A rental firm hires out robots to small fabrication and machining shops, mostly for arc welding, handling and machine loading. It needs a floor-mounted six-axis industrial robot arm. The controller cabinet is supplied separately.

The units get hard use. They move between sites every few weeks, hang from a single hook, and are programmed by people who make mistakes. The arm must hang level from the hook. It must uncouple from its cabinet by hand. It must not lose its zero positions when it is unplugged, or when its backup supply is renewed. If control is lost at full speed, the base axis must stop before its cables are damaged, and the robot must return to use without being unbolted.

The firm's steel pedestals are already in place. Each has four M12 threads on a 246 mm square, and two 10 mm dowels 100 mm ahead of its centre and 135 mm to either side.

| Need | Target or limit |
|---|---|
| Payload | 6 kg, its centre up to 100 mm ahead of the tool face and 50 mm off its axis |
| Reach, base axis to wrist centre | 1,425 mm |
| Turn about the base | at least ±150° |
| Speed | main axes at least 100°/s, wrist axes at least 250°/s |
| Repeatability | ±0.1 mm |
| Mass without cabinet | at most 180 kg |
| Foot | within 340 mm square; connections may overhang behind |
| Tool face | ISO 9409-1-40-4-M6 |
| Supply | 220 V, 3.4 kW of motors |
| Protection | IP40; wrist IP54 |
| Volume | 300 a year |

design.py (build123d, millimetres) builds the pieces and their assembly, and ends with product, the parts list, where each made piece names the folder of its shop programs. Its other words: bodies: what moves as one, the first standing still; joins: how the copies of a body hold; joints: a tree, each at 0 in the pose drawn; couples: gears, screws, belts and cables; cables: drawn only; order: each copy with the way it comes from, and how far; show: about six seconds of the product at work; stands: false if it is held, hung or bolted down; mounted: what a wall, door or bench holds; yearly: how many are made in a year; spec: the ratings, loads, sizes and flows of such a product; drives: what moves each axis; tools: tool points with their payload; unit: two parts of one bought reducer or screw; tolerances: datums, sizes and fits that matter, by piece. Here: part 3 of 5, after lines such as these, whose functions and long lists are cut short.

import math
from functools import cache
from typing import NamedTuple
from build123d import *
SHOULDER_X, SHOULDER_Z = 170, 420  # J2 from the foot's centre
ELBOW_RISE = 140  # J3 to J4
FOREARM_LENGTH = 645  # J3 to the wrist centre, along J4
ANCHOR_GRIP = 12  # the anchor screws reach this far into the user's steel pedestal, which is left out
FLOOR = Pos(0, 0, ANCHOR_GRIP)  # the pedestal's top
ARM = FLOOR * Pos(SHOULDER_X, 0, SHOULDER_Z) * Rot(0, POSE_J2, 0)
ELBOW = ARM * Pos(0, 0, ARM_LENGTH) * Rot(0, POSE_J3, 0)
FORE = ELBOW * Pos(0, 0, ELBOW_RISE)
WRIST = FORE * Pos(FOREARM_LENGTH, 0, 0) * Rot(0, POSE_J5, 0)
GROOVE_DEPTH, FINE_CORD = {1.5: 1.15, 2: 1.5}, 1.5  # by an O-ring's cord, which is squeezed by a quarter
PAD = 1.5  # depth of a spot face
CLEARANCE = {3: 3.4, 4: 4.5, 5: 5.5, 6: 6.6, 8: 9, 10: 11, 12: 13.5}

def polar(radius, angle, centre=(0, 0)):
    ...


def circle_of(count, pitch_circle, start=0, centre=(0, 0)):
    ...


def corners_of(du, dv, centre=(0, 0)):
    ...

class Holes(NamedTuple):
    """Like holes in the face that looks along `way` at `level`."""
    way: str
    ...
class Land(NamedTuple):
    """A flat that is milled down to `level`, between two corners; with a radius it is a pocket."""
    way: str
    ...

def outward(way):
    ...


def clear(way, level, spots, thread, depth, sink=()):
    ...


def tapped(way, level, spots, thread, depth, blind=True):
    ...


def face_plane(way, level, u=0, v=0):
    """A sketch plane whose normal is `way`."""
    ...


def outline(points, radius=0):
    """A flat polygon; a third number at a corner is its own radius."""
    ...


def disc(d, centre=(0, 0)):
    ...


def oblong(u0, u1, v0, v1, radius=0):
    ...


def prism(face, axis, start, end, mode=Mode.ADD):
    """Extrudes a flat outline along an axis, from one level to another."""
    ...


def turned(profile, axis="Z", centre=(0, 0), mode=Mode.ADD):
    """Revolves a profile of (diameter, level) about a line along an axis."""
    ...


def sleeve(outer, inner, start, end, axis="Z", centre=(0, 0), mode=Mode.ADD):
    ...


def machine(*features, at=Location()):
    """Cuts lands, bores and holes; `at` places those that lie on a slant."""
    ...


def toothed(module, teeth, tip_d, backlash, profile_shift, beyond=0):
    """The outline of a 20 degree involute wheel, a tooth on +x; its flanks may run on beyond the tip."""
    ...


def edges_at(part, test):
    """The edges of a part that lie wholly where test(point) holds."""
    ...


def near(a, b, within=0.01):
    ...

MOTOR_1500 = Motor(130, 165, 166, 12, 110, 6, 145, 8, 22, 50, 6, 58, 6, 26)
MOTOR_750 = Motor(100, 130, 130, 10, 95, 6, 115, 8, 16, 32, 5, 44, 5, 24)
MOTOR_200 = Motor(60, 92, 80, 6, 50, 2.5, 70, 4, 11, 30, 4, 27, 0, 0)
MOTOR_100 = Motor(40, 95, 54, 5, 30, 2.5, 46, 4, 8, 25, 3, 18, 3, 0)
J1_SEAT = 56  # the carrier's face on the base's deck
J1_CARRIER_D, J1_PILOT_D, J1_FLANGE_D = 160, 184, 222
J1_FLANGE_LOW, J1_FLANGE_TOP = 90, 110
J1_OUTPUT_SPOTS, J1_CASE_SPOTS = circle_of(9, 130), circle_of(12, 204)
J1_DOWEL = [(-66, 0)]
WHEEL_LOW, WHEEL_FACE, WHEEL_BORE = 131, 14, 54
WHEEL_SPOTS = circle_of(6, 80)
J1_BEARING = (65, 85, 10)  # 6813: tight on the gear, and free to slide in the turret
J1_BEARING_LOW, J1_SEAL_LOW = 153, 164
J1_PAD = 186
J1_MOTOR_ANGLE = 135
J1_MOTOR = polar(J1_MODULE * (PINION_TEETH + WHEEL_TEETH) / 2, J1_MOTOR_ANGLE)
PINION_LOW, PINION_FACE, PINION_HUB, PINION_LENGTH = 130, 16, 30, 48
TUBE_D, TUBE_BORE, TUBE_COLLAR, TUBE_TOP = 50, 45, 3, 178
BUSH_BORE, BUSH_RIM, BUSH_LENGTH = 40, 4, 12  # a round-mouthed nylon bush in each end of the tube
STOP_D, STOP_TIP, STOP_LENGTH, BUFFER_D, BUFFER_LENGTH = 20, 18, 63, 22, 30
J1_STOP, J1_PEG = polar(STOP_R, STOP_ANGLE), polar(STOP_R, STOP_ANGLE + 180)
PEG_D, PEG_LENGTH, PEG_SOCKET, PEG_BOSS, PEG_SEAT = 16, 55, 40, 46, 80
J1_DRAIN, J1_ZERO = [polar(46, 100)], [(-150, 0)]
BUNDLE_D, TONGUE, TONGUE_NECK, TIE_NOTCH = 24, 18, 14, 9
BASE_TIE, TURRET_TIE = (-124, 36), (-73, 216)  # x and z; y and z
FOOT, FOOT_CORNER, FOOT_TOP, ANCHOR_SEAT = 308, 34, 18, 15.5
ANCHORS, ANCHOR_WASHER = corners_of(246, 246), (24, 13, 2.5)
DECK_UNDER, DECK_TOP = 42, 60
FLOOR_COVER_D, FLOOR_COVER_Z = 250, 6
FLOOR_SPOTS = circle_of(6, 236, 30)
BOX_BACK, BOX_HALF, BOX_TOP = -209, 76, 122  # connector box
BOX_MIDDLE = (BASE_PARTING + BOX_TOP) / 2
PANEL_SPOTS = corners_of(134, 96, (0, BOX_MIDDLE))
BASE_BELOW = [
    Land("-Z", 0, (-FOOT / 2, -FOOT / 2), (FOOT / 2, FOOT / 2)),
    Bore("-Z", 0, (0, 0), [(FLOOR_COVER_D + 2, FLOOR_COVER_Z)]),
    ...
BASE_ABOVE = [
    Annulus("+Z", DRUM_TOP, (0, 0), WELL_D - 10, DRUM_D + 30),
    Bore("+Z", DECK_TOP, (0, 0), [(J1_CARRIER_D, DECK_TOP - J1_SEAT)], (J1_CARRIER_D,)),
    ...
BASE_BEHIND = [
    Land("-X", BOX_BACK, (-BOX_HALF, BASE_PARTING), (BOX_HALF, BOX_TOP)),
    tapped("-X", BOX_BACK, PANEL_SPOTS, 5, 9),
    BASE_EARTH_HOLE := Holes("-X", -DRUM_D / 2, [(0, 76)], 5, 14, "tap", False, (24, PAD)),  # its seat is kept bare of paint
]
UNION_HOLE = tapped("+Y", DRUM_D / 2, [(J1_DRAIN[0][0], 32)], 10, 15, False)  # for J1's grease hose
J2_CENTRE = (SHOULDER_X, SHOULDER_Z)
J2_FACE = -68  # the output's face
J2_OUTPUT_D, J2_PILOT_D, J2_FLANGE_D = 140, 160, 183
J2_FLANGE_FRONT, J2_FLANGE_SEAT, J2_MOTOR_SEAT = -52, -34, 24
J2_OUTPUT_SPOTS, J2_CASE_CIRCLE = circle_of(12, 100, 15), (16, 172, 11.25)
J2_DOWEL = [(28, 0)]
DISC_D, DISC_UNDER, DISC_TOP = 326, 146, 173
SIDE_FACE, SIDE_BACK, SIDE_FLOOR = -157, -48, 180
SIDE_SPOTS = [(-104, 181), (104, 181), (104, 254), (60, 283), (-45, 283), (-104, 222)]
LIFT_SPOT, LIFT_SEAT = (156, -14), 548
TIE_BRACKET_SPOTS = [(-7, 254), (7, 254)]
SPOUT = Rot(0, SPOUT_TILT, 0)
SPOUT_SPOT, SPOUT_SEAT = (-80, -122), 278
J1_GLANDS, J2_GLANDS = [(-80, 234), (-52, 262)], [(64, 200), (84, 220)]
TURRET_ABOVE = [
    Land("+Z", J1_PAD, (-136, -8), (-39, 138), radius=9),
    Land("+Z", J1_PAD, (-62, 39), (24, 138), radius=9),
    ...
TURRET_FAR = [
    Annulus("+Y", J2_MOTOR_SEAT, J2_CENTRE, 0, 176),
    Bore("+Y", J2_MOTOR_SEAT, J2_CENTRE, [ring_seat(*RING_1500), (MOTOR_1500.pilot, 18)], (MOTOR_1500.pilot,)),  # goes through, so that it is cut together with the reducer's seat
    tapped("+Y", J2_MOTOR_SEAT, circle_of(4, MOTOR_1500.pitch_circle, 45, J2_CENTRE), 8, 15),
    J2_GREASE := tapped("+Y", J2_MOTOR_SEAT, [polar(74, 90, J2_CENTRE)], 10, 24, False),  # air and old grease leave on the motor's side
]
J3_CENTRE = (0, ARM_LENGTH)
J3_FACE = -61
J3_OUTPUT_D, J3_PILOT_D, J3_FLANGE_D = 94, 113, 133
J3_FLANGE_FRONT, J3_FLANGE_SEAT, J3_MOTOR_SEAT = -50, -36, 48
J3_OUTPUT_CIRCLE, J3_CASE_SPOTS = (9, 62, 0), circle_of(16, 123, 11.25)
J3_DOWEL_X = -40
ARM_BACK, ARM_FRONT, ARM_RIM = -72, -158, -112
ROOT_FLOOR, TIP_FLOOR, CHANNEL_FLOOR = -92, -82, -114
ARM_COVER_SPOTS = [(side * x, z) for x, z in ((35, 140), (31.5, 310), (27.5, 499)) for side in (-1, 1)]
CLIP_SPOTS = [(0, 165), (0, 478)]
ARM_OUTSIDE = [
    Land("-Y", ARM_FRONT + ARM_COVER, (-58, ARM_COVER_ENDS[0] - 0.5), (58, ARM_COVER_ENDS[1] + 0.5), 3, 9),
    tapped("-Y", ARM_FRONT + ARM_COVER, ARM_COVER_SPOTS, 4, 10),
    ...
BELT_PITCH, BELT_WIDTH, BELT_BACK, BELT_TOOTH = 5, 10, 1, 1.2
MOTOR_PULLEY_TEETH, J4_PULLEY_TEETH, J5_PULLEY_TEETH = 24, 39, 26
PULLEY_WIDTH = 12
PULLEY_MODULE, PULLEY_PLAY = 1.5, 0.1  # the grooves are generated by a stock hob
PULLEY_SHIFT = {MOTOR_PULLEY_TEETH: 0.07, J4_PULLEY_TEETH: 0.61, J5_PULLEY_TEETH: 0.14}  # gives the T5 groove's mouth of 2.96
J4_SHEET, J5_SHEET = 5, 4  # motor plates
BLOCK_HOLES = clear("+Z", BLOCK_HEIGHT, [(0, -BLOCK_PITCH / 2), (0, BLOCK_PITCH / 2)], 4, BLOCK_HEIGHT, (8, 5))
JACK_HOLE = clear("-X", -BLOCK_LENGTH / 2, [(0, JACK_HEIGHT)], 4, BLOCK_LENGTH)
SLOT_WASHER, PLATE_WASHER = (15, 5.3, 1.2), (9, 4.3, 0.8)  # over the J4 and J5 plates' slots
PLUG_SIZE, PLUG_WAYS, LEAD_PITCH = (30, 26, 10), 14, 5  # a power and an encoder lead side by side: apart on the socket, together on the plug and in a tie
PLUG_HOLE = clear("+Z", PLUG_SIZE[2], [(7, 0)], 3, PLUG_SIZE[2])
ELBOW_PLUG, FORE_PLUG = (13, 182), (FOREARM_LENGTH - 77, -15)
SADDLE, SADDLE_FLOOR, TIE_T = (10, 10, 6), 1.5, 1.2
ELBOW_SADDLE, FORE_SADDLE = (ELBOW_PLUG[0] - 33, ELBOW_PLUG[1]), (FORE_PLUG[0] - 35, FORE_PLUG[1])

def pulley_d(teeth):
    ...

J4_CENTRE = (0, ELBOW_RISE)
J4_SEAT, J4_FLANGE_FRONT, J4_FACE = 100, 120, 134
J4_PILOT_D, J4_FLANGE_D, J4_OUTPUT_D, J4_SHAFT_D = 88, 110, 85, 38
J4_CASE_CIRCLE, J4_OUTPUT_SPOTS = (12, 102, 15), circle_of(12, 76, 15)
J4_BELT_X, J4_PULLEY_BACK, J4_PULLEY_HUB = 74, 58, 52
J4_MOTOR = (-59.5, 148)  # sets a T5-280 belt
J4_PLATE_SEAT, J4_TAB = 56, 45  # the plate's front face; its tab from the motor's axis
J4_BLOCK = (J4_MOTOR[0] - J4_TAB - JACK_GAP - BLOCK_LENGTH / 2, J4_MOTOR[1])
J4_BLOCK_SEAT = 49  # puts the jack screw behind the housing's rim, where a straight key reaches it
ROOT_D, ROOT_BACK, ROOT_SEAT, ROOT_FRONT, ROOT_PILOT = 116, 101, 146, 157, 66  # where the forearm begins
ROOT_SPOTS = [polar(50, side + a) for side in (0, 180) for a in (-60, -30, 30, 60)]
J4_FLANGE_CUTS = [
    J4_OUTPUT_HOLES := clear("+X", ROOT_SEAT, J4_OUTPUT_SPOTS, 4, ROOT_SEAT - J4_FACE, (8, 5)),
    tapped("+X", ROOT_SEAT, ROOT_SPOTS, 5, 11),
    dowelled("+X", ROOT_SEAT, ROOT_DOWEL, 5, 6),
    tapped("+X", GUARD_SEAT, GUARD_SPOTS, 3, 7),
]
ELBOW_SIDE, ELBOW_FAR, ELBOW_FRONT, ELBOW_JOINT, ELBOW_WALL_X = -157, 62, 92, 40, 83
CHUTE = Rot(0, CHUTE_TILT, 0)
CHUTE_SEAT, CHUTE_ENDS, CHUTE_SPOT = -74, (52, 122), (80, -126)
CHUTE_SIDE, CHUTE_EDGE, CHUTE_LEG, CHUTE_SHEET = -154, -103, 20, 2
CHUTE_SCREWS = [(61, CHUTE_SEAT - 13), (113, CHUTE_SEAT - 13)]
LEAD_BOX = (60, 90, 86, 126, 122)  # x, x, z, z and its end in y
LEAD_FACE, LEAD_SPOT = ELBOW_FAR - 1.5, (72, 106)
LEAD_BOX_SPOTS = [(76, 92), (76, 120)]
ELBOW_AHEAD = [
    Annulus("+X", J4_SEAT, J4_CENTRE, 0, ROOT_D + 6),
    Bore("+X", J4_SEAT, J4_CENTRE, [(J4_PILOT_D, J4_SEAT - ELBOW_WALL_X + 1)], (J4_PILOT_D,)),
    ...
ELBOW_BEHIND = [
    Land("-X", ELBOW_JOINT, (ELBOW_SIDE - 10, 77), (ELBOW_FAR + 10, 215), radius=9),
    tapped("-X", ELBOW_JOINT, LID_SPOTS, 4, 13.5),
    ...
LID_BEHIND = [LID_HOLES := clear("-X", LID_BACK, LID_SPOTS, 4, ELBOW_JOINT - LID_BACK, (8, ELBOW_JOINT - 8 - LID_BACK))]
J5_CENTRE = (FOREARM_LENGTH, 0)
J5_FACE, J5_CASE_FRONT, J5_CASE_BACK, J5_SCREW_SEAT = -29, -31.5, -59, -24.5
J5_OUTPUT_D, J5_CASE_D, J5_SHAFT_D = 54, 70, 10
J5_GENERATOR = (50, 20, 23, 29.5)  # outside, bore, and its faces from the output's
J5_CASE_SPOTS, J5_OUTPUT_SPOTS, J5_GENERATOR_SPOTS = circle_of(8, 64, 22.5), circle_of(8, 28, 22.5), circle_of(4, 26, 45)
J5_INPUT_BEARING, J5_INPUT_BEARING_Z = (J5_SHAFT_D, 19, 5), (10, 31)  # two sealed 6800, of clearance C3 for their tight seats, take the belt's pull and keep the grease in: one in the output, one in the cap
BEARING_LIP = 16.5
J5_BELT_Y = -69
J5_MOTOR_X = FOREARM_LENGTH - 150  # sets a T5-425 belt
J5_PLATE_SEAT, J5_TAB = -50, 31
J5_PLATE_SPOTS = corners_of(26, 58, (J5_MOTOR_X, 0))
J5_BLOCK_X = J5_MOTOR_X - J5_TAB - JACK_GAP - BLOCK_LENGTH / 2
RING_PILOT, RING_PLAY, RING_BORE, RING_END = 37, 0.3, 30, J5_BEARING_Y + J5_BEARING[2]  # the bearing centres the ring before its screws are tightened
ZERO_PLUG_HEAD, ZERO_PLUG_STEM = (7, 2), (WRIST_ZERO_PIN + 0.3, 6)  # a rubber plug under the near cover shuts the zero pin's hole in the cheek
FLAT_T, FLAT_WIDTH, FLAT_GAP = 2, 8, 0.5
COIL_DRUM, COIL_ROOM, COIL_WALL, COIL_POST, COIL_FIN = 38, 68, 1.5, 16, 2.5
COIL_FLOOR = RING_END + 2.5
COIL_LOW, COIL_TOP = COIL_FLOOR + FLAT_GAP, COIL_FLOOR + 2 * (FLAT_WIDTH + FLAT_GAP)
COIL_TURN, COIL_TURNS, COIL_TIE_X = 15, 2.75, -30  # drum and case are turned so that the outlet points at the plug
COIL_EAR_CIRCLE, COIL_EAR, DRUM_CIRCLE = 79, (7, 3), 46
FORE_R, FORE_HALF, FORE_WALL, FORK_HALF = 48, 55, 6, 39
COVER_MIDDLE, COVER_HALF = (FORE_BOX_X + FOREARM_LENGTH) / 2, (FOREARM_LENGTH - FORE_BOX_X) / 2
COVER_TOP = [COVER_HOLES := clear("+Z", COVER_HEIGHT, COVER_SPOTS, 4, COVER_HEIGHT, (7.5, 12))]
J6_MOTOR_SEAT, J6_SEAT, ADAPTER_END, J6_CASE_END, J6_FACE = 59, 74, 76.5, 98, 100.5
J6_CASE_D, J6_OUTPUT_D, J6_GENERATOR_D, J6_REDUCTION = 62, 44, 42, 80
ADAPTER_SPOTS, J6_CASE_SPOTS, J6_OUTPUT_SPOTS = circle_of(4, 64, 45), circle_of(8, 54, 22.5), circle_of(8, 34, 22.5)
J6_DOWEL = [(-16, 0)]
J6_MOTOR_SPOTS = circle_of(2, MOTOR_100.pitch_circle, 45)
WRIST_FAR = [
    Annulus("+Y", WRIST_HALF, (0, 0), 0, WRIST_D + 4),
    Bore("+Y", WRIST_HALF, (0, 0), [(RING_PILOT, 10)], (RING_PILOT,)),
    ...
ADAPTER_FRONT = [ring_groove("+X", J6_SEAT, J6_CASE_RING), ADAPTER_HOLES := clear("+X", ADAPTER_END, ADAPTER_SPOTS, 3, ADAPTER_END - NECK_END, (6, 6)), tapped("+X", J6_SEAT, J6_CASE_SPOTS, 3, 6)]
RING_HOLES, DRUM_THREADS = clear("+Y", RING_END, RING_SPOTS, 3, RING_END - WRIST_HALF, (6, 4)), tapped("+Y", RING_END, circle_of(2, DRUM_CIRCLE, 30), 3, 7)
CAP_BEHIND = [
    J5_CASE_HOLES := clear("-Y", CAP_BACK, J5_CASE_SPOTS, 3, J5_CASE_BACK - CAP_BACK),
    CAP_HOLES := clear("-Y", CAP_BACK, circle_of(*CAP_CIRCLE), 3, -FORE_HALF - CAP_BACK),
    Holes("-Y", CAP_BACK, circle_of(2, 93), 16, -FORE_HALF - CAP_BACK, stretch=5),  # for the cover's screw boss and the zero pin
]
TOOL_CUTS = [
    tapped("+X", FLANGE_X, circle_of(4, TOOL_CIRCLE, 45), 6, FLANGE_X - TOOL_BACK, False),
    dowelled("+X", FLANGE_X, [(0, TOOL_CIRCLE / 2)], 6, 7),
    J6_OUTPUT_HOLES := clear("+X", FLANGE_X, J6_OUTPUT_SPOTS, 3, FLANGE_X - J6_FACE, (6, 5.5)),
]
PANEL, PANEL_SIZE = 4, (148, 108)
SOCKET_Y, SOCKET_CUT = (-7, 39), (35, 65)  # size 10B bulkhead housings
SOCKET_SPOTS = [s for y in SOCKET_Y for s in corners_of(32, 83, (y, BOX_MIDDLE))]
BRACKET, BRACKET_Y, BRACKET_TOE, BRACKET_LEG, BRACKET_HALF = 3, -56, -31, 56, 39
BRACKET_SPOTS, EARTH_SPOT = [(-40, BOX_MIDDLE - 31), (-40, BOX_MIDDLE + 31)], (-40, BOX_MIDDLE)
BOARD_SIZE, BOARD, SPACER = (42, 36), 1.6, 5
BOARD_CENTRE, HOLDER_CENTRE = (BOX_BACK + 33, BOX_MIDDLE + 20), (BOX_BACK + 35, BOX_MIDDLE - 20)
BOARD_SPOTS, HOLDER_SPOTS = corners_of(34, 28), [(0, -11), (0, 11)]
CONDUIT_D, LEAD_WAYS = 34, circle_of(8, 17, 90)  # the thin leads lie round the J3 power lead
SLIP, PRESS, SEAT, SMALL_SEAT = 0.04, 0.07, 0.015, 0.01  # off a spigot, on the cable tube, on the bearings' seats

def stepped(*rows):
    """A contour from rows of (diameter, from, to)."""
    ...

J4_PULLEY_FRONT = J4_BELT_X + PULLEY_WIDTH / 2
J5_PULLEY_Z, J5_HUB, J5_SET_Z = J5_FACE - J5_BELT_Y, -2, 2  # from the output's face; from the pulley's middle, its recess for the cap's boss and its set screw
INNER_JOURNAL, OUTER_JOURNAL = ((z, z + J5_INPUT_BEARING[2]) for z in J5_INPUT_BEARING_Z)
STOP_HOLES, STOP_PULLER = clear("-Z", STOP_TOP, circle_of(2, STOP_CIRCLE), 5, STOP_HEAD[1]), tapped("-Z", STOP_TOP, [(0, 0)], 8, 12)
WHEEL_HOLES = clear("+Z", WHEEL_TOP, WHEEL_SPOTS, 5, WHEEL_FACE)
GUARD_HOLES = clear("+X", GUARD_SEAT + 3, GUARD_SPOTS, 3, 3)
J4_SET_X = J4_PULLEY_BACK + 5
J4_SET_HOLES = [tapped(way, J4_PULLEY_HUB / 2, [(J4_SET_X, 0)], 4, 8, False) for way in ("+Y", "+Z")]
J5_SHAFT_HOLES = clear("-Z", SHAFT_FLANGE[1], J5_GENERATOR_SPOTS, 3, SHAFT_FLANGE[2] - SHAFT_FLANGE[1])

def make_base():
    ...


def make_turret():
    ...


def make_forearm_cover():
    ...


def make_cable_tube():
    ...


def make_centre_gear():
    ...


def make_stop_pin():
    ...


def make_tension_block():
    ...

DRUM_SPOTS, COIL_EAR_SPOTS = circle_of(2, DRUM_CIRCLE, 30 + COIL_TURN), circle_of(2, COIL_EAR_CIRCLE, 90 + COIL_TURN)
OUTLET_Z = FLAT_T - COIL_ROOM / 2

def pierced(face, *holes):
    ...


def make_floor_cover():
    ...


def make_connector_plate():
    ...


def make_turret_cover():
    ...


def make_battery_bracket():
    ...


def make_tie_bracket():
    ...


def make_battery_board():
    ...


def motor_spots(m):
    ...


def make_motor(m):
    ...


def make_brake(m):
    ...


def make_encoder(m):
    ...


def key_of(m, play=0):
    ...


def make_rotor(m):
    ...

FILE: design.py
# ================================================================ bought reducers: output face on z = 0, motor toward +z
# Ratios and ratings are the catalogue's; sizes and hole circles are to be set from the drawing of the unit that is ordered
class Member(NamedTuple):
    """The case, output or input of a reducer: rows of (diameter, from, to), and its holes."""
    outside: list
    inside: list
    holes: tuple = ()
    grooves: tuple = ()  # for O-rings: outer and inner diameter, from, to


def make_member(member, key=None, flats=()):
    with BuildPart() as piece:
        turned(stepped(*member.outside) + stepped(*member.inside)[::-1])
        for groove in member.grooves:
            sleeve(*groove, mode=Mode.SUBTRACT)
        machine(*member.holes, *flats)
        if key:
            prism(key_of(key, 0.1), "Z", -key.shaft_length, 0, Mode.SUBTRACT)
    return piece.part


def pin_slot(spots, d=8, depth=8.5):
    """The pilot centres the output, so the dowel lies in a radial slot and only clocks it."""
    return Holes("-Z", 0, spots, d, depth, stretch=1.5)


def pilot_groove(pilot, shoulder):
    """Squeezes a cord of 2 by a quarter."""
    return ((pilot + 1, pilot - 3, shoulder + 4, shoulder + 6.7),)


def face_groove(bore):
    """Inside the screws, round the openings through which the output holds its grease; squeezes a cord of 2 by a quarter."""
    return ((bore + 5.4, bore, 0, 1.5),)


J1_FLANGE = J1_FLANGE_LOW - J1_SEAT, J1_FLANGE_TOP - J1_SEAT
J1_CASE = Member([(J1_PILOT_D - 1, 6, J1_FLANGE[0]), (J1_FLANGE_D, *J1_FLANGE), (J1_PILOT_D - 2 * SLIP, J1_FLANGE[1], 66)], [(J1_CARRIER_D + 0.2, 6, 20), (172.2, 20, 50), (J1_CARRIER_D + 0.2, 50, 66)], (clear("-Z", J1_FLANGE[0], J1_CASE_SPOTS, 8, 20),),
                 pilot_groove(J1_PILOT_D, J1_FLANGE[1]))
J1_OUTPUT = Member([(J1_CARRIER_D - SLIP, 0, 20.1), (172, 20.1, 49.9), (J1_CARRIER_D, 49.9, 66)], [(54, 0, 40), (64.2, 40, 66)], (tapped("-Z", 0, J1_OUTPUT_SPOTS, 10, 19), pin_slot(J1_DOWEL), Holes("-Z", 0, J1_DRAIN, 10, 66)), face_groove(110))
J1_INPUT = Member([(64, 40.1, 67), (92, 67, WHEEL_LOW - J1_SEAT), (64 - SLIP, WHEEL_LOW - J1_SEAT, WHEEL_LOW - J1_SEAT + 3)], [(WHEEL_BORE, 40.1, WHEEL_LOW - J1_SEAT + 3)], (tapped("+Z", WHEEL_LOW - J1_SEAT, WHEEL_SPOTS, 5, 8, False),))
J2_FLANGE = J2_FLANGE_FRONT - J2_FACE, J2_FLANGE_SEAT - J2_FACE
J2_CASE = Member([(J2_PILOT_D - 1, 7, J2_FLANGE[0]), (J2_FLANGE_D, *J2_FLANGE), (J2_PILOT_D - SLIP, J2_FLANGE[1], 67)], [(J2_OUTPUT_D + 0.2, 7, 20), (148.2, 20, 52), (112.2, 52, 67)], (clear("-Z", J2_FLANGE[0], circle_of(*J2_CASE_CIRCLE), 6, 18),),
                 pilot_groove(J2_PILOT_D, J2_FLANGE[1]))
J2_OUTPUT = Member([(J2_OUTPUT_D - SLIP, 0, 20.1), (148, 20.1, 51.9), (112, 51.9, 70)], [(30, 0, 32), (37, 32, 70)], (tapped("-Z", 0, J2_OUTPUT_SPOTS, 10, 18), pin_slot(J2_DOWEL)), face_groove(80))
J2_INPUT = Member([(22, -78, -55), (34, -55, -8)], [(CLEARANCE[6], -78, -MOTOR_1500.shaft_length), (MOTOR_1500.shaft, -MOTOR_1500.shaft_length, -8)])  # on the motor's frame
J3_FLANGE = J3_FLANGE_FRONT - J3_FACE, J3_FLANGE_SEAT - J3_FACE
J3_CASE = Member([(J3_PILOT_D - 1, 6, J3_FLANGE[0]), (J3_FLANGE_D, *J3_FLANGE), (J3_PILOT_D - SLIP, J3_FLANGE[1], 60)], [(J3_OUTPUT_D + 0.2, 6, 18), (102.2, 18, 46), (88.2, 46, 60)], (clear("-Z", J3_FLANGE[0], J3_CASE_SPOTS, 5, 14),),
                 pilot_groove(J3_PILOT_D, J3_FLANGE[1]))
J3_OUTPUT = Member([(J3_OUTPUT_D - SLIP, 0, 18.1), (102, 18.1, 45.9), (88, 45.9, 62)], [(26, 0, 40), (21, 40, 62)], (tapped("-Z", 0, circle_of(*J3_OUTPUT_CIRCLE), 8, 15), pin_slot([(J3_DOWEL_X, 0)])), face_groove(40))
J3_INPUT = Member([(18, -92, -38), (27, -38, -8)], [(CLEARANCE[5], -92, -MOTOR_750.shaft_length), (MOTOR_750.shaft, -MOTOR_750.shaft_length, -8)])  # on the motor's frame
J4_FLANGE_Z = J4_FACE - J4_FLANGE_FRONT, J4_FACE - J4_SEAT
J4_CASE = Member([(J4_FLANGE_D, *J4_FLANGE_Z), (J4_PILOT_D - SLIP, J4_FLANGE_Z[1], 48)], [(J4_OUTPUT_D + 0.2, J4_FLANGE_Z[0], 20), (92.2, 20, 30), (62.2, 30, 41), (42.2, 41, 48)], (clear("-Z", J4_FLANGE_Z[0], circle_of(*J4_CASE_CIRCLE), 4, 20),))
J4_OUTPUT = Member([(J4_OUTPUT_D - SLIP, 0, 20.1), (92, 20.1, 29.9), (62, 29.9, 40)], [(J4_SHAFT_D + 0.2, 0, 12), (58.2, 12, 40)], (tapped("-Z", 0, J4_OUTPUT_SPOTS, 4, 12),))
J4_INPUT = Member([(J4_SHAFT_D, 1, 12.1), (58, 12.1, 26), (42, 26, J4_FACE - J4_PULLEY_FRONT), (J4_SHAFT_D - 0.02, J4_FACE - J4_PULLEY_FRONT, J4_FACE - J4_PULLEY_BACK)], [(29, 1, J4_FACE - J4_PULLEY_BACK)])
J4_FLATS = [Land(way, outward(way) * (J4_SHAFT_D / 2 - 0.5), (-6, J4_FACE - J4_SET_X - 4), (6, J4_FACE - J4_SET_X + 4)) for way in ("+X", "-Y")]
J5_CASE_Z = J5_FACE - J5_CASE_FRONT, J5_FACE - J5_CASE_BACK
J5_CASE = Member([(J5_CASE_D - SLIP, *J5_CASE_Z)], [(J5_OUTPUT_D + 0.2, J5_CASE_Z[0], 7), (57.2, 7, 14), (J5_GENERATOR[0] + 1.4, 14, J5_CASE_Z[1])], (tapped("+Z", J5_CASE_Z[1], J5_CASE_SPOTS, 3, 8),))
J5_OUTPUT = Member([(J5_OUTPUT_D - SLIP, 0, 7.1), (57, 7.1, 13.9), (J5_GENERATOR[0] + 1.2, 13.9, J5_GENERATOR[3])],
                   [(BEARING_LIP, 0, INNER_JOURNAL[0] - 0.1), (J5_INPUT_BEARING[1], INNER_JOURNAL[0] - 0.1, INNER_JOURNAL[1]), (J5_GENERATOR[0] + 0.2, INNER_JOURNAL[1], J5_GENERATOR[3])], (tapped("-Z", 0, J5_OUTPUT_SPOTS, 4, 9),))
J5_INPUT = Member([(J5_GENERATOR[0], *J5_GENERATOR[2:])], [J5_GENERATOR[1:]], (tapped("-Z", J5_GENERATOR[2], J5_GENERATOR_SPOTS, 3, J5_GENERATOR[3] - J5_GENERATOR[2], False),))
J6_CASE_Z = J6_FACE - J6_CASE_END, J6_FACE - J6_SEAT
J6_CASE = Member([(J6_CASE_D - SLIP, *J6_CASE_Z)], [(J6_OUTPUT_D + 0.2, J6_CASE_Z[0], 7), (47.2, 7, 12), (J6_GENERATOR_D + 1.4, 12, J6_CASE_Z[1])], (clear("-Z", J6_CASE_Z[0], J6_CASE_SPOTS, 3, J6_CASE_END - J6_SEAT, (6, 4)),))
J6_OUTPUT = Member([(J6_OUTPUT_D - SLIP, 0, 7.1), (47, 7.1, 11.9), (J6_GENERATOR_D + 1.2, 11.9, 25.5)], [(0, 0, 9.5), (18, 9.5, 13), (J6_GENERATOR_D + 0.2, 13, 25.5)], (tapped("-Z", 0, J6_OUTPUT_SPOTS, 3, 7), pin_slot(J6_DOWEL, 4, 5.5)))
J6_INPUT = Member([(16, -28, -22.5), (J6_GENERATOR_D, -22.5, -16), (16, -16, -7)], [(CLEARANCE[3], -28, -MOTOR_100.shaft_length), (MOTOR_100.shaft, -MOTOR_100.shaft_length, -7)])  # on the motor's frame


# ================================================================ other bought pieces
HEAD = {3: 5.5, 4: 7, 5: 8.5, 6: 10, 8: 13, 10: 16, 12: 18}
HEX_KEY = {3: 2.5, 4: 3, 5: 4, 6: 5, 8: 6, 10: 8, 12: 10}
MOTOR_PULLEY_FLANGE = 43
PULLEY_SET_HOLE = tapped("-X", -pulley_d(MOTOR_PULLEY_TEETH) / 2, [(0, 0)], 3, 15.5, False)
FITTING_HEIGHT = 14
CLIP_AXIS = 22  # conduit's centre over the clip's foot
SOCKET_FLANGE, SOCKET_BACK = 3.2, 14
EYE_THREAD, LUG, LUG_END = 22, 0.8, Vector(11, 0, 3)
GROMMET_WAYS = [(-2.5, 7), (4, 4.5)]  # place and diameter of the J3 leads
RING_GROMMET_Y, RING_WAYS = 44, [(-6, 4), (3, 9)]  # its outer face; the places of the J6 leads
HOSE_D, DRAIN_DROP, HOSE_TAIL, EARTH_WASHER = 6, 10, 16, (10, 5.3, 0.6)


def hexagon(across):
    return outline(circle_of(6, across / math.cos(math.pi / 6)))


@cache
def make_screw(standard, d, length):
    tip = min(0.12 * d, 0.6)
    shank = [(0, -length), (d - 2 * tip, -length), (d, tip - length), (d, 0)]
    with BuildPart() as screw:
        if standard == "ISO4762":
            turned([*shank, (HEAD[d], 0), (HEAD[d], 0.9 * d), (0.9 * HEAD[d], d), (0, d)])
            prism(hexagon(HEX_KEY[d]), "Z", 0.45 * d, d, Mode.SUBTRACT)
        elif standard == "ISO7380":
            turned([*shank, (1.9 * d, 0), (1.9 * d, 0.08 * d), (1.7 * d, 0.22 * d), (1.3 * d, 0.42 * d), (0.78 * d, 0.55 * d), (0, 0.55 * d)])
            prism(hexagon(0.6 * d), "Z", 0.22 * d, d, Mode.SUBTRACT)
        elif standard == "ISO10642":
            turned([*shank[:3], (d, -0.62 * d), (2.24 * d, 0), (0, 0)])
            prism(hexagon(2 * d / 3), "Z", -0.4 * d, 0, Mode.SUBTRACT)
        else:
            turned([*shank, (0, 0)])
            prism(hexagon(d / 2), "Z", -0.48 * d, 0, Mode.SUBTRACT)
    return screw.part


def make_ring(outer, inner, height):
    """A bearing ring, spacer, washer, sleeve, dowel or cell."""
    with BuildPart() as ring:
        sleeve(outer, inner, 0, height)
    return ring.part


def make_bearing_ring(size, outer):
    bore, outside, width = size
    part = (outside - bore) * 0.32
    return make_ring(outside, bore + part + 0.1, width) if outer else make_ring(bore + part, bore, width)


def make_peg():
    with BuildPart() as peg:
        sleeve(PEG_D + SEAT, 0, 0, PEG_LENGTH)  # m6
        chamfer(peg.edges().filter_by(GeomType.CIRCLE), 1)
    return peg.part


def make_o_ring(bore, cord=2):
    with BuildPart() as ring:
        Torus((bore + cord) / 2, cord / 2)
    return ring.part


def make_lip_seal():
    with BuildPart() as seal:
        turned([(65.25, 0), (65.25, 8), (53, 8), (TUBE_D - 0.7, 3), (52, 0.5), (54, 2), (56, 6), (62, 6), (62, 0)])
    return seal.part


def make_tube_bush():
    with BuildPart() as bush:
        turned(stepped((TUBE_BORE + 0.05, -BUSH_LENGTH, 0), (TUBE_D - 0.5, 0, BUSH_RIM)) + [(BUSH_BORE, BUSH_RIM), (BUSH_BORE, -BUSH_LENGTH)])
        fillet(edges_at(bush, lambda p: near(p.Z, BUSH_RIM) and near(math.hypot(p.X, p.Y), BUSH_BORE / 2)), BUSH_RIM - 0.5)
    return bush.part


def make_tie(held, width, head):
    """A cable tie as it is drawn tight round an outline in y and z; the leads run along x."""
    with BuildPart() as tie:
        with BuildSketch(Plane.YZ):
            add(held)
            offset(amount=TIE_T)
            with Locations(head):
                Rectangle(width, width)
            add(held, mode=Mode.SUBTRACT)
        extrude(amount=width / 2, both=True)
    return tie.part


def make_bundle_tie():
    """Round the thirteen leads and a tongue, whose face is z = 0."""
    r, neck = BUNDLE_D / 2, TONGUE_NECK / 2
    flank = polar(r, -25, (0, r))
    foot = outline([(-neck, -BRACKET), (neck, -BRACKET), (neck, 0), flank, (-flank[0], flank[1]), (-neck, 0)])
    return make_tie((foot + disc(BUNDLE_D, (0, r))).face(), 7.6, (0, BUNDLE_D + 4))


def make_lead_tie():
    """Through a saddle and round the wrist's four leads."""
    half, top = SADDLE[1] / 2, SADDLE[2] + 2 * LEAD_PITCH
    return make_tie(outline([(-half, SADDLE[2] - TIE_T), (half, SADDLE[2] - TIE_T), (half, top, 2.5), (-half, top, 2.5)]), 4.8, (half + 2.5, top - LEAD_PITCH))


def make_coil_tie():
    """Round the two flat cables and a fin, whose face is z = 0."""
    return make_tie(oblong(COIL_LOW, COIL_TOP, -COIL_FIN, FLAT_T), 3.6, ((COIL_LOW + COIL_TOP) / 2, -COIL_FIN - 2))


def make_tie_saddle():
    long, wide, high = SADDLE
    with BuildPart() as saddle:
        prism(oblong(-long / 2, long / 2, -wide / 2, wide / 2, 1), "Z", 0, high)
        prism(oblong(-2.6, 2.6, high - 2 * TIE_T - 0.2, high - TIE_T), "Y", -wide, wide, Mode.SUBTRACT)
        machine(clear("+Z", high, [(0, 0)], 3, high, (6.4, high - SADDLE_FLOOR)))
    return saddle.part


def make_motor_pulley(m):
    half, tip = PULLEY_WIDTH / 2, pulley_d(MOTOR_PULLEY_TEETH)
    with BuildPart() as pulley:
        prism(toothed(PULLEY_MODULE, MOTOR_PULLEY_TEETH, tip, PULLEY_PLAY, PULLEY_SHIFT[MOTOR_PULLEY_TEETH]), "Z", -half + 0.5, half - 0.5)
        for side in (-1, 1):
            sleeve(MOTOR_PULLEY_FLANGE, 0, side * (half - 0.5), side * (half + 0.5))
        sleeve(m.shaft, 0, -half - 1, half + 1, mode=Mode.SUBTRACT)
        prism(key_of(m, 0.1), "Z", -half - 1, half + 1, Mode.SUBTRACT)
        machine(PULLEY_SET_HOLE)
    return pulley.part


def make_belt(teeth, span):
    """From the driven pulley at the origin to the motor's pulley on -x."""
    large, small = pulley_d(teeth) / 2, pulley_d(MOTOR_PULLEY_TEETH) / 2
    lean = math.degrees(math.asin((large - small) / span))

    def loop(extra):
        on_large, on_small = lambda a: polar(large + extra, a), lambda a: polar(small + extra, a, (-span, 0))
        with BuildSketch(mode=Mode.PRIVATE) as sketch:
            with BuildLine():
                ThreePointArc(on_large(-90 - lean), on_large(0), on_large(90 + lean))
                Line(on_large(90 + lean), on_small(90 + lean))
                ThreePointArc(on_small(90 + lean), on_small(180), on_small(-90 - lean))
                Line(on_small(-90 - lean), on_large(-90 - lean))
            make_face()
        return sketch.face()

    with BuildPart() as belt:
        with BuildSketch():
            add(loop(BELT_BACK))
            add(loop(0), mode=Mode.SUBTRACT)
            for side in (-1, 1):
                with Locations(Rot(0, 0, side * lean)), Locations(*[(-12 - BELT_PITCH * k, side * large) for k in range(int((span - 20) / BELT_PITCH) + 1)]):
                    Rectangle(2.2, 2 * BELT_TOOTH - 0.6)
        extrude(amount=BELT_WIDTH / 2, both=True)
    return belt.part


def make_eye_bolt():
    with BuildPart() as bolt:
        turned([(0, -EYE_THREAD), (12, -EYE_THREAD), (12, 0), (25, 0), (25, 5), (16, 9), (0, 9)])
        with Locations(Location((0, 0, 26), (90, 0, 0))):
            Torus(20, 5)
    return bolt.part


def make_lug():
    """A crimped ring terminal; its lead leaves toward +x."""
    with BuildPart() as lug:
        sleeve(9, 0, 0, LUG)
        prism(oblong(0, LUG_END.X, -1.5, 1.5), "Z", 0, LUG)
        sleeve(5, 0, 6, LUG_END.X, "X", (0, LUG_END.Z))
        sleeve(5.3, 0, 0, LUG, mode=Mode.SUBTRACT)
    return lug.part


def make_grommet():
    with BuildPart() as grommet:
        turned([(0, -6), (16.3, -6), (16.3, 0), (17.6, 0), (17.6, 1.5), (0, 1.5)])
        machine(*[Holes("+Z", 1.5, [(x, 0)], d, 7.5) for x, d in GROMMET_WAYS])
    return grommet.part


def make_ring_grommet():
    """Closes the support ring round the J6 leads."""
    with BuildPart() as grommet:
        sleeve(RING_BORE + 1.8, 0, RING_GROMMET_Y - 6, RING_GROMMET_Y, "Y")
        machine(Holes("+Y", RING_GROMMET_Y, RING_WAYS, FLAT_T, 6, stretch=FLAT_WIDTH - FLAT_T))
    return grommet.part


def make_zero_plug():
    (head, height), (stem, length) = ZERO_PLUG_HEAD, ZERO_PLUG_STEM
    with BuildPart() as bung:
        turned([(0, -length), (stem - 1, -length), (stem, 1 - length), (stem, 0), (head, 0), (head, height), (0, height)])
    return bung.part


def make_lead_plug():
    """Plug and socket as mated; the screw holds the socket"""
    long, wide, high = PLUG_SIZE
    with BuildPart() as plug:
        prism(oblong(0, long / 2, -wide / 2, wide / 2, 1), "Z", 0, high)
        prism(oblong(-long / 2, 1, 1 - wide / 2, wide / 2 - 1, 1), "Z", 1, high - 1)
        machine(PLUG_HOLE)
    return plug.part


def make_drain_elbow():
    """A banjo whose hose leaves toward +y."""
    with BuildPart() as elbow:
        turned([(0, -8), (10, -8), (10, 0), (15, 0), (15, DRAIN_DROP + 5), (0, DRAIN_DROP + 5)])
        prism(hexagon(13), "Z", DRAIN_DROP + 5, DRAIN_DROP + 9)
        sleeve(9, 0, 0, HOSE_TAIL, "Y", (0, DRAIN_DROP))
        sleeve(4, 0, -8, DRAIN_DROP + 3, mode=Mode.SUBTRACT)
        sleeve(3, 0, 0, HOSE_TAIL, "Y", (0, DRAIN_DROP), Mode.SUBTRACT)
    return elbow.part


def make_grease_union():
    """A grease nipple with a hose tail behind its thread."""
    with BuildPart() as union:
        turned([(4, -HOSE_TAIL - 4), (7, -HOSE_TAIL - 4), (7, -10), (10, -10), (10, 0), (7, 0), (7, 7), (5, 8), (6.5, 10.5), (4.5, 13), (0, 13), (0, 6), (4, 6)])
        prism(pierced(hexagon(13), disc(4)), "Z", 0, 5)
    return union.part


def make_conduit_fitting():
    with BuildPart() as fitting:
        turned([(0, -3), (27, -3), (27, -9), (32, -9), (32, 0), (41, 0), (41, 4), (39, 5), (39, FITTING_HEIGHT), (CONDUIT_D + 0.5, FITTING_HEIGHT), (CONDUIT_D + 0.5, 3), (27, 3), (27, 0), (0, 0)])
        machine(Holes("+Z", 0, [(0, 0)], 7.4, 3), Holes("+Z", 0, LEAD_WAYS, 5.4, 3))  # split sealing insert; a way that is not used is plugged
    return fitting.part


def make_nut(across, d, height):
    with BuildPart() as nut:
        prism(hexagon(across), "Z", 0, height)
        sleeve(d, 0, 0, height, mode=Mode.SUBTRACT)
    return nut.part


def make_gland():
    with BuildPart() as gland:
        turned([(9, -8), (16, -8), (16, 0), (15.2, 0), (15.2, 5.5), (21.2, 5.5), (21.2, 19), (15.2, 25), (9, 25)])
        prism(pierced(hexagon(19), disc(9)), "Z", 0, 3.5)
    return gland.part


def make_conduit_clip():
    with BuildPart() as clip:
        prism(oblong(-19.5, 19.5, 3, CLIP_AXIS + 9, 2), "Y", -7, 7)
        sleeve(22, 0, 0, 3)
        sleeve(CONDUIT_D + 0.4, 0, -12, 12, "Y", (0, CLIP_AXIS), Mode.SUBTRACT)
        machine(clear("+Z", 8, [(0, 0)], 5, 8, (10, 6)))
    return clip.part


def make_socket():
    """Size 10B bulkhead housing with its insert and locking lever; the panel's outer face is z = 0."""
    with BuildPart() as socket:
        prism(oblong(-21.5, 21.5, -46.5, 46.5, 4), "Z", 0, SOCKET_FLANGE)
        prism(oblong(-20, 20, -36.5, 36.5, 5), "Z", SOCKET_FLANGE, 27)
        prism(oblong(-17.5, 17.5, -33, 33, 3), "Z", 20, 27, Mode.SUBTRACT)
        prism(oblong(-17, 17, -32, 32, 2.5), "Z", -PANEL - SOCKET_BACK, 0)
        sleeve(7, 0, -42, 42, "Y", (0, 16))
        machine(clear("+Z", SOCKET_FLANGE, corners_of(32, 83), 4, SOCKET_FLANGE))
    return socket.part


def make_cell_holder():
    with BuildPart() as holder:
        prism(oblong(-16, 16, -18, 18, 1), "Z", 0, 15)
        for y in (-8, 8):
            sleeve(14.6, 0, -12.6, 12.6, "X", (y, 10.75), Mode.SUBTRACT)
            prism(oblong(-12.6, 12.6, y - 6.85, y + 6.85), "Z", 10, 15, Mode.SUBTRACT)
        machine(clear("+Z", 8, HOLDER_SPOTS, 3, 8, (6.2, 6.5)))
    return holder.part


def make_lead_box():
    """The dark hood through which the J3 leads leave the elbow."""
    x0, x1, z0, z1, end = LEAD_BOX
    with BuildPart() as hood:
        prism(oblong(x0, x1, z0, z1, 2), "Y", LEAD_FACE, end)
        prism(oblong(x0 + 2, x1 - 2, z0 + 11, z1 - 11), "Y", LEAD_FACE, end - 2, Mode.SUBTRACT)
        prism(oblong(end - 34, end - 6, z0 + 15, z1 - 15, 4), "X", x0, x0 + 2, Mode.SUBTRACT)
        machine(LEAD_BOX_HOLES)
    return hood.part


LEAD_BOX_HOLES = clear("+Y", LEAD_BOX[4], LEAD_BOX_SPOTS, 4, LEAD_BOX[4] - LEAD_FACE, (7.6, LEAD_BOX[4] - LEAD_FACE - 5))


# ================================================================ places
def frame(origin, z_dir, x_dir):
    return Plane(origin, x_dir, z_dir).location


def on(link, way, level, u=0, v=0):
    return link * face_plane(way, level, u, v).location


def seats(link, holes):
    """Where the screws' heads bear."""
    return [on(link, holes.way, holes.level - outward(holes.way) * (holes.sink[1] if holes.sink else 0), *s) for s in holes.spots]


def heads(link, way, level, spots):
    return [on(link, way, level, *s) for s in spots]


J1_UNIT = FLOOR * Pos(0, 0, J1_SEAT)
J2_UNIT, J2_OUT = on(FLOOR, "+Y", J2_FACE, *J2_CENTRE), on(ARM, "+Y", J2_FACE)
J3_UNIT, J3_OUT = on(ELBOW, "+Y", J3_FACE), on(ARM, "+Y", J3_FACE, *J3_CENTRE)
J4_UNIT = on(FORE, "-X", J4_FACE)
J5_UNIT, J5_OUT = on(FORE, "-Y", J5_FACE, *J5_CENTRE), on(WRIST, "-Y", J5_FACE)
J6_UNIT = on(WRIST, "-X", J6_FACE)
J4_PLATE = on(ELBOW, "-X", J4_PLATE_SEAT, *J4_MOTOR)
J5_PLATE = on(FORE, "-Y", J5_PLATE_SEAT, J5_MOTOR_X)
M1 = FLOOR * Pos(*J1_MOTOR, J1_PAD) * Rot(0, 0, J1_MOTOR_ANGLE + 90)
M2 = FLOOR * frame((SHOULDER_X, J2_MOTOR_SEAT, SHOULDER_Z), (0, 1, 0), (0, 0, -1))
M3 = ELBOW * frame((0, J3_MOTOR_SEAT, 0), (0, 1, 0), (-1, 0, 0))
M4 = J4_PLATE * Pos(0, 0, J4_SHEET)
M5 = J5_PLATE * Rot(0, 180, 0)
M6 = on(WRIST, "-X", J6_MOTOR_SEAT)
PINION_PLACE = M1 * Pos(0, 0, PINION_LOW - J1_PAD)
P4, P5 = M4 * Pos(0, 0, J4_PLATE_SEAT - J4_SHEET - J4_BELT_X), M5 * Pos(0, 0, J5_BELT_Y - J5_PLATE_SEAT)
J5_PULLEY_PLACE = J5_UNIT * Pos(0, 0, J5_PULLEY_Z)
J4_SPAN = math.dist(J4_MOTOR, J4_CENTRE)
J4_BELT = ELBOW * frame((J4_BELT_X, *J4_CENTRE), (1, 0, 0), (0, -J4_MOTOR[0], ELBOW_RISE - J4_MOTOR[1]))
BLOCKS = [on(ELBOW, "-X", J4_BLOCK_SEAT, *J4_BLOCK), on(FORE, "-Y", J5_PLATE_SEAT, J5_BLOCK_X)]
COVERS = [on(FORE, way, outward(way) * FORE_HALF, COVER_MIDDLE) for way in ("-Y", "+Y")]
STOP = on(FLOOR, "-Z", DISC_UNDER, *J1_STOP)

DRAIN, UNION = seats(FLOOR, J1_DRAIN_HOLE)[0] * Rot(0, 0, 180), seats(FLOOR, UNION_HOLE)[0]
PLUGS = [*[on(ELBOW, "-X", ELBOW_JOINT - k * PLUG_SIZE[2], *ELBOW_PLUG) for k in (0, 1)], on(FORE, "+Y", FORE_HALF, *FORE_PLUG)]
J4_WASHERS, J5_WASHERS = seats(ELBOW, J4_PLATE_SLOTS), heads(FORE, "-Y", J5_PLATE_SEAT - J5_SHEET, J5_PLATE_SPOTS)
J5_CAP_PLACE = FORE * Pos(FOREARM_LENGTH, 0, 0)
COIL_CASE, COIL_HUB = J5_CAP_PLACE * Rot(0, COIL_TURN, 0), WRIST * Rot(0, COIL_TURN, 0)
COIL_TIES = [on(COIL_CASE, "-Z", OUTLET_Z, COIL_TIE_X) * Rot(0, 0, 180), COIL_HUB * frame((COIL_POST / 2, 0, 0), (1, 0, 0), (0, 0, -1))]
SADDLES = [*seats(ELBOW, ELBOW_SADDLE_HOLE), on(FORE, "+Y", FORE_HALF, *FORE_SADDLE)]
TIE_BRACKET = FLOOR * frame((0, SIDE_BACK - 8, TURRET_TIE[1] + BUNDLE_D / 2), (0, 0, 1), (0, -1, 0))
BUNDLE_TIES = [on(FLOOR, "+Y", BRACKET_Y + BRACKET, *BASE_TIE), TIE_BRACKET * on(Location(), "-Z", 0, SIDE_BACK - 8 - TURRET_TIE[0])]
BUSHES = [on(FLOOR, "-Z", DECK_UNDER - TUBE_COLLAR), on(FLOOR, "+Z", TUBE_TOP)]
CLIPS = heads(ARM, "-Y", CHANNEL_FLOOR + PAD, CLIP_SPOTS)
FITTINGS = [FLOOR * SPOUT * Pos(*SPOUT_SPOT, SPOUT_SEAT), ELBOW * CHUTE * Pos(*CHUTE_SPOT, CHUTE_SEAT + CHUTE_SHEET)]
PANEL_FACE = BOX_BACK - PANEL
BOARD_PLACE, HOLDER_PLACE = on(FLOOR, "+Y", BRACKET_Y + BRACKET + SPACER, *BOARD_CENTRE), on(FLOOR, "+Y", BRACKET_Y + BRACKET, *HOLDER_CENTRE)
ANCHOR_SEATS = seats(FLOOR, ANCHOR_HOLES)
STUD = on(FLOOR, "+X", BOX_BACK + BRACKET, *EARTH_SPOT)
BOND = seats(FLOOR, BASE_EARTH_HOLE)[0]
LUGS = [STUD * Rot(0, 0, 65), STUD * Pos(0, 0, LUG) * Rot(0, 0, -65), seats(ARM, ARM_EARTH_HOLE)[0] * Rot(0, 0, -90), BOND * Rot(0, 0, -40), BOND * Pos(0, 0, LUG) * Rot(0, 0, 140)]
CAP, BUTTON, SUNK, SET = "ISO4762", "ISO7380", "ISO10642", "ISO4026"


def in_groove(unit, member):
    _, d, start, end = member.grooves[0]
    return unit * Pos(0, 0, (start + end) / 2) * make_o_ring(d)


def under_flange(place, bore, cord):
    return place * Pos(0, 0, -GROOVE_DEPTH[cord] / 2) * make_o_ring(bore, cord)


def in_face(link, groove):
    return on(link, groove.way, groove.level + outward(groove.way) * groove.stock / 2) * make_o_ring((groove.inner + groove.outer) / 2 - FINE_CORD, FINE_CORD)


def motor_seats(place, m):
    return heads(place, "+Z", m.flange, motor_spots(m))


# name: standard, thread, length, body, places
# Cap screws are class 12.9; every screw in a drive, a stop or a moving link is set with medium thread lock
SCREWS = {
    "Anchor screw": (CAP, 12, round(ANCHOR_WASHER[2] + ANCHOR_SEAT + ANCHOR_GRIP), "base", [seat * Pos(0, 0, ANCHOR_WASHER[2]) for seat in ANCHOR_SEATS]),
    "Floor cover screw": (BUTTON, 4, 8, "base", heads(FLOOR, "-Z", FLOOR_COVER_Z - 2, FLOOR_SPOTS)),
    "Connector plate screw": (BUTTON, 5, 12, "base", heads(FLOOR, "-X", PANEL_FACE, PANEL_SPOTS)),
    "Socket screw": (CAP, 4, 8, "base", heads(FLOOR, "-X", PANEL_FACE - SOCKET_FLANGE, SOCKET_SPOTS)),
    "Bracket screw": (BUTTON, 3, 8, "base", heads(FLOOR, "-X", PANEL_FACE, BRACKET_SPOTS)),
    "Earth screw": (BUTTON, 5, 16, "base", heads(FLOOR, "-X", PANEL_FACE - EARTH_WASHER[2], [EARTH_SPOT])),
    "Base earth screw": (BUTTON, 5, 10, "base", [BOND * Pos(0, 0, 2 * LUG)]),
    "Board screw": (BUTTON, 3, 10, "base", heads(BOARD_PLACE, "+Z", BOARD, BOARD_SPOTS)),
    "Holder screw": (BUTTON, 3, 5, "base", heads(HOLDER_PLACE, "+Z", 1.5, HOLDER_SPOTS)),
    "J1 output screw": (CAP, 10, 30, "base", seats(FLOOR, J1_OUTPUT_HOLES)),
    "J1 case screw": (CAP, 8, 35, "turret", seats(J1_UNIT, J1_CASE.holes[0])),
    "Centre gear screw": (CAP, 5, 20, "J1 input", seats(FLOOR, WHEEL_HOLES)),
    "J1 motor screw": (CAP, 8, 25, "turret", motor_seats(M1, MOTOR_750)),
    "Pinion screw": (CAP, 5, 35, "J1 rotor", [on(PINION_PLACE, "-Z", 0)]),
    "Turret grease plug": (SET, 10, 10, "turret", seats(FLOOR, J1_GREASE) + seats(FLOOR, J2_GREASE)),
    "Stop screw": (CAP, 5, 16, "turret", seats(STOP, STOP_HOLES)),
    "Tie bracket screw": (BUTTON, 4, 10, "turret", heads(FLOOR, "-Y", SIDE_BACK - 8 - BRACKET, TIE_BRACKET_SPOTS)),
    "Turret cover screw": (BUTTON, 5, 10, "turret", heads(FLOOR, "-Y", SIDE_FACE - 3, SIDE_SPOTS)),
    "J2 case screw": (CAP, 6, 30, "turret", seats(J2_UNIT, J2_CASE.holes[0])),
    "J2 motor screw": (CAP, 8, 25, "turret", motor_seats(M2, MOTOR_1500)),
    "J2 gear screw": (CAP, 6, 40, "J2 rotor", [on(M2, "-Z", J2_INPUT.outside[0][1])]),
    "J2 output screw": (CAP, 10, 30, "upper arm", seats(ARM, J2_OUTPUT_HOLES)),
    "Clip screw": (BUTTON, 5, 10, "upper arm", [clip * Pos(0, 0, 2) for clip in CLIPS]),
    "Arm earth screw": (BUTTON, 5, 8, "upper arm", [LUGS[2] * Pos(0, 0, LUG)]),
    "Arm cover screw": (BUTTON, 4, 10, "upper arm", heads(ARM, "-Y", ARM_FRONT, ARM_COVER_SPOTS)),
    "J3 output screw": (CAP, 8, 25, "upper arm", seats(ARM, J3_OUTPUT_HOLES)),
    "Arm grease plug": (SET, 10, 10, "upper arm", seats(ARM, J2_INLET) + seats(ARM, J3_INLET)),
    "J3 case screw": (CAP, 5, 25, "elbow", seats(J3_UNIT, J3_CASE.holes[0])),
    "J3 motor screw": (CAP, 8, 25, "elbow", motor_seats(M3, MOTOR_750)),
    "J3 gear screw": (CAP, 5, 70, "J3 rotor", [on(M3, "-Z", J3_INPUT.outside[0][1])]),
    "Elbow grease plug": (SET, 10, 10, "elbow", seats(ELBOW, J3_GREASE)),
    "Lead hood screw": (CAP, 4, 12, "elbow", seats(ELBOW, LEAD_BOX_HOLES)),
    "J4 case screw": (CAP, 4, 30, "elbow", seats(J4_UNIT, J4_CASE.holes[0])),
    "J4 motor screw": (CAP, 4, 10, "elbow", motor_seats(M4, MOTOR_200)),
    "J4 plate screw": (CAP, 5, 40, "elbow", [seat * Pos(0, 0, SLOT_WASHER[2]) for seat in J4_WASHERS]),
    "J4 block screw": (CAP, 4, 25, "elbow", seats(BLOCKS[0], BLOCK_HOLES)),
    "J4 jack screw": (CAP, 4, 20, "elbow", seats(BLOCKS[0], JACK_HOLE)),
    "J4 motor set screw": (SET, 3, 8, "J4 rotor", [on(P4, "-X", -MOTOR_200.shaft / 2 - 8)]),
    "J4 pulley set screw": (SET, 4, 6, "J4 input", [on(FORE, h.way, J4_SHAFT_D / 2 + 5.5, J4_SET_X) for h in J4_SET_HOLES]),
    "Elbow cover screw": (CAP, 4, 20, "elbow", seats(ELBOW, LID_HOLES)),
    "Elbow plug screw": (CAP, 3, 25, "elbow", seats(PLUGS[1], PLUG_HOLE)),
    "Elbow saddle screw": (BUTTON, 3, 8, "elbow", [SADDLES[0] * Pos(0, 0, SADDLE_FLOOR)]),
    "Conduit plate screw, thread lock": (BUTTON, 4, 8, "elbow", heads(ELBOW * CHUTE, "-Y", CHUTE_SIDE - CHUTE_SHEET, CHUTE_SCREWS)),
    "J4 output screw": (CAP, 4, 16, "forearm", seats(FORE, J4_OUTPUT_HOLES)),
    "Guard tube screw": (CAP, 3, 8, "forearm", seats(FORE, GUARD_HOLES)),
    "Forearm screw": (CAP, 5, 20, "forearm", heads(FORE, "+X", ROOT_FRONT, ROOT_SPOTS)),
    "J5 generator screw": (CAP, 3, 8, "J5 input", seats(J5_UNIT, J5_SHAFT_HOLES)),
    "J5 case screw": (CAP, 3, 10, "forearm", seats(J5_CAP_PLACE, J5_CASE_HOLES)),
    "J5 cap screw": (CAP, 3, 16, "forearm", seats(J5_CAP_PLACE, CAP_HOLES)),
    "J5 motor screw": (CAP, 4, 10, "forearm", heads(J5_PLATE, "-Z", -MOTOR_100.flange, J6_MOTOR_SPOTS)),
    "J5 plate screw, thread lock": (CAP, 4, 12, "forearm", [seat * Pos(0, 0, PLATE_WASHER[2]) for seat in J5_WASHERS]),
    "J5 block screw": (CAP, 4, 20, "forearm", seats(BLOCKS[1], BLOCK_HOLES)),
    "J5 jack screw": (CAP, 4, 20, "forearm", seats(BLOCKS[1], JACK_HOLE)),
    "J5 motor set screw": (SET, 3, 8, "J5 rotor", [on(P5, "-X", -MOTOR_100.shaft / 2 - 8)]),
    "J5 pulley set screw": (SET, 4, 8, "J5 input", [on(J5_PULLEY_PLACE, "+X", J5_SHAFT_D / 2 + 7.5, 0, J5_SET_Z)]),
    "Near cover screw": (CAP, 4, 20, "forearm", seats(COVERS[0], COVER_HOLES)),
    "Far cover screw": (CAP, 4, 20, "forearm", seats(COVERS[1], COVER_HOLES)),
    "Forearm plug screw": (CAP, 3, 16, "forearm", seats(PLUGS[2], PLUG_HOLE)),
    "Forearm saddle screw": (BUTTON, 3, 8, "forearm", [SADDLES[1] * Pos(0, 0, SADDLE_FLOOR)]),
    "Coil case screw": (CAP, 3, 10, "forearm", heads(COIL_CASE, "+Y", FORE_HALF + COIL_EAR[1], COIL_EAR_SPOTS)),
    "J5 output screw": (CAP, 4, 12, "wrist", seats(WRIST, J5_OUTPUT_HOLES)),
    "Support ring screw": (CAP, 3, 20, "wrist", seats(WRIST, RING_HOLES)),
    "Coil drum screw": (SUNK, 3, 8, "wrist", heads(COIL_HUB, "+Y", COIL_FLOOR - 0.2, DRUM_SPOTS)),
    "Adapter screw": (CAP, 3, 12, "wrist", seats(WRIST, ADAPTER_HOLES)),
    "J6 motor screw": (CAP, 4, 12, "wrist", heads(WRIST, "-X", J6_MOTOR_SEAT - MOTOR_100.flange, J6_MOTOR_SPOTS)),
    "J6 case screw": (CAP, 3, 25, "wrist", seats(J6_UNIT, J6_CASE.holes[0])),
    "J6 generator screw": (CAP, 3, 10, "J6 rotor", [on(M6, "-Z", J6_INPUT.outside[0][1])]),
    "Tool flange screw": (CAP, 3, 12, "flange", seats(WRIST, J6_OUTPUT_HOLES)),
}


def screws(name):
    standard, d, length, _, places = SCREWS[name]
    return [place * make_screw(standard, d, length) for place in places]


if __name__ == "__main__":
    motor_750, motor_100 = ([make(m) for make in (make_motor, make_rotor, make_brake, make_encoder)] for m in (MOTOR_750, MOTOR_100))
    cover, block, clip, fitting, socket, gland = make_forearm_cover(), make_tension_block(), make_conduit_clip(), make_conduit_fitting(), make_socket(), make_gland()
    dowel, spacer, cell, bush, saddle = make_ring(8, 0, 16), make_ring(6, 3.2, SPACER), make_ring(14.5, 0, 25.2), make_tube_bush(), make_tie_saddle()
    bundle_tie, lead_tie, coil_tie = make_bundle_tie(), make_lead_tie(), make_coil_tie()
    washer, slot_washer, plate_washer, lug, lead_plug = make_ring(*ANCHOR_WASHER), make_ring(*SLOT_WASHER), make_ring(*PLATE_WASHER), make_lug(), make_lead_plug()
    assembly = Compound(children=[
        FLOOR * make_base(),  # Base-1
        *[place * washer for place in ANCHOR_SEATS],  # Anchor washer
        FLOOR * Pos(0, 0, FLOOR_COVER_Z - 2) * make_floor_cover(),  # Floor cover-1
        on(FLOOR, "+X", PANEL_FACE) * make_connector_plate(),  # Connector plate-1
        on(FLOOR, "-X", PANEL_FACE, SOCKET_Y[0], BOX_MIDDLE) * socket,  # Encoder socket-1
        on(FLOOR, "-X", PANEL_FACE, SOCKET_Y[1], BOX_MIDDLE) * socket,  # Power socket-1
        on(FLOOR, "+Y", BRACKET_Y, BOX_BACK, BOX_MIDDLE) * make_battery_bracket(),  # Battery bracket-1
        *[place * lug for place in LUGS],  # Earth lug
        STUD * Pos(0, 0, 2 * LUG) * make_nut(8, 5, 4.7),  # Earth nut-1
        on(FLOOR, "-X", PANEL_FACE, *EARTH_SPOT) * make_ring(*EARTH_WASHER),  # Earth washer-1
        DRAIN * make_drain_elbow(),  # Grease banjo-1
        UNION * make_grease_union(),  # Grease nipple-1
        BOARD_PLACE * make_battery_board(),  # Battery board-1
        *[place * spacer for place in heads(BOARD_PLACE, "+Z", -SPACER, BOARD_SPOTS)],  # Board spacer
        HOLDER_PLACE * make_cell_holder(),  # Cell holder-1
        *[on(HOLDER_PLACE, "+X", -12.6, y, 10.75) * cell for y in (-8, 8)],  # Backup cell
        FLOOR * make_cable_tube(),  # Cable tube-1
        *[place * bush for place in BUSHES],  # Tube bush
        *[place * bundle_tie for place in BUNDLE_TIES],  # Bundle tie
        J1_UNIT * make_member(J1_OUTPUT),  # J1 reducer carrier-1
        J1_UNIT * make_member(J1_CASE),  # J1 reducer case-1
        J1_UNIT * make_member(J1_INPUT),  # J1 reducer input-1
        in_groove(J1_UNIT, J1_OUTPUT),  # J1 carrier O-ring-1
        in_groove(J1_UNIT, J1_CASE),  # J1 case O-ring-1
        *[place * dowel for place in (J1_UNIT * Pos(*J1_DOWEL[0], -8), J2_OUT * Pos(*J2_DOWEL[0], -8), J3_OUT * Pos(J3_DOWEL_X, 0, -8.5))],  # Dowel
        FLOOR * make_centre_gear(),  # Centre gear-1
        FLOOR * Pos(0, 0, J1_BEARING_LOW) * make_bearing_ring(J1_BEARING, False),  # J1 bearing inner ring-1
        FLOOR * Pos(0, 0, J1_BEARING_LOW) * make_bearing_ring(J1_BEARING, True),  # J1 bearing outer ring-1
        FLOOR * Pos(0, 0, J1_SEAL_LOW) * make_lip_seal(),  # J1 lip seal-1
        FLOOR * make_turret(),  # Turret-1
        on(FLOOR, "-Y", SIDE_FACE) * make_turret_cover(),  # Turret cover-1
        TIE_BRACKET * make_tie_bracket(),  # Tie bracket-1
        FLOOR * Pos(*LIFT_SPOT, LIFT_SEAT) * make_eye_bolt(),  # Eye bolt-1
        *[place * gland for place in heads(FLOOR, "+Y", SIDE_BACK, J1_GLANDS) + heads(FLOOR, "-Y", SIDE_BACK - 8, J2_GLANDS)],  # Cable gland
        STOP * make_stop_pin(),  # Stop pin-1
        FLOOR * Pos(*J1_PEG, PEG_SEAT - PEG_SOCKET) * make_peg(),  # Stop peg-1
        STOP * Pos(0, 0, STOP_LENGTH - BUFFER_LENGTH) * make_ring(BUFFER_D, STOP_TIP - 0.5, BUFFER_LENGTH),  # Stop buffer-1
        *[place * fitting for place in FITTINGS],  # Conduit fitting
        *[place * motor_750[0] for place in (M1, M3)],  # Motor 750 W
        *[place * motor_750[1] for place in (M1, M3)],  # Rotor 750 W
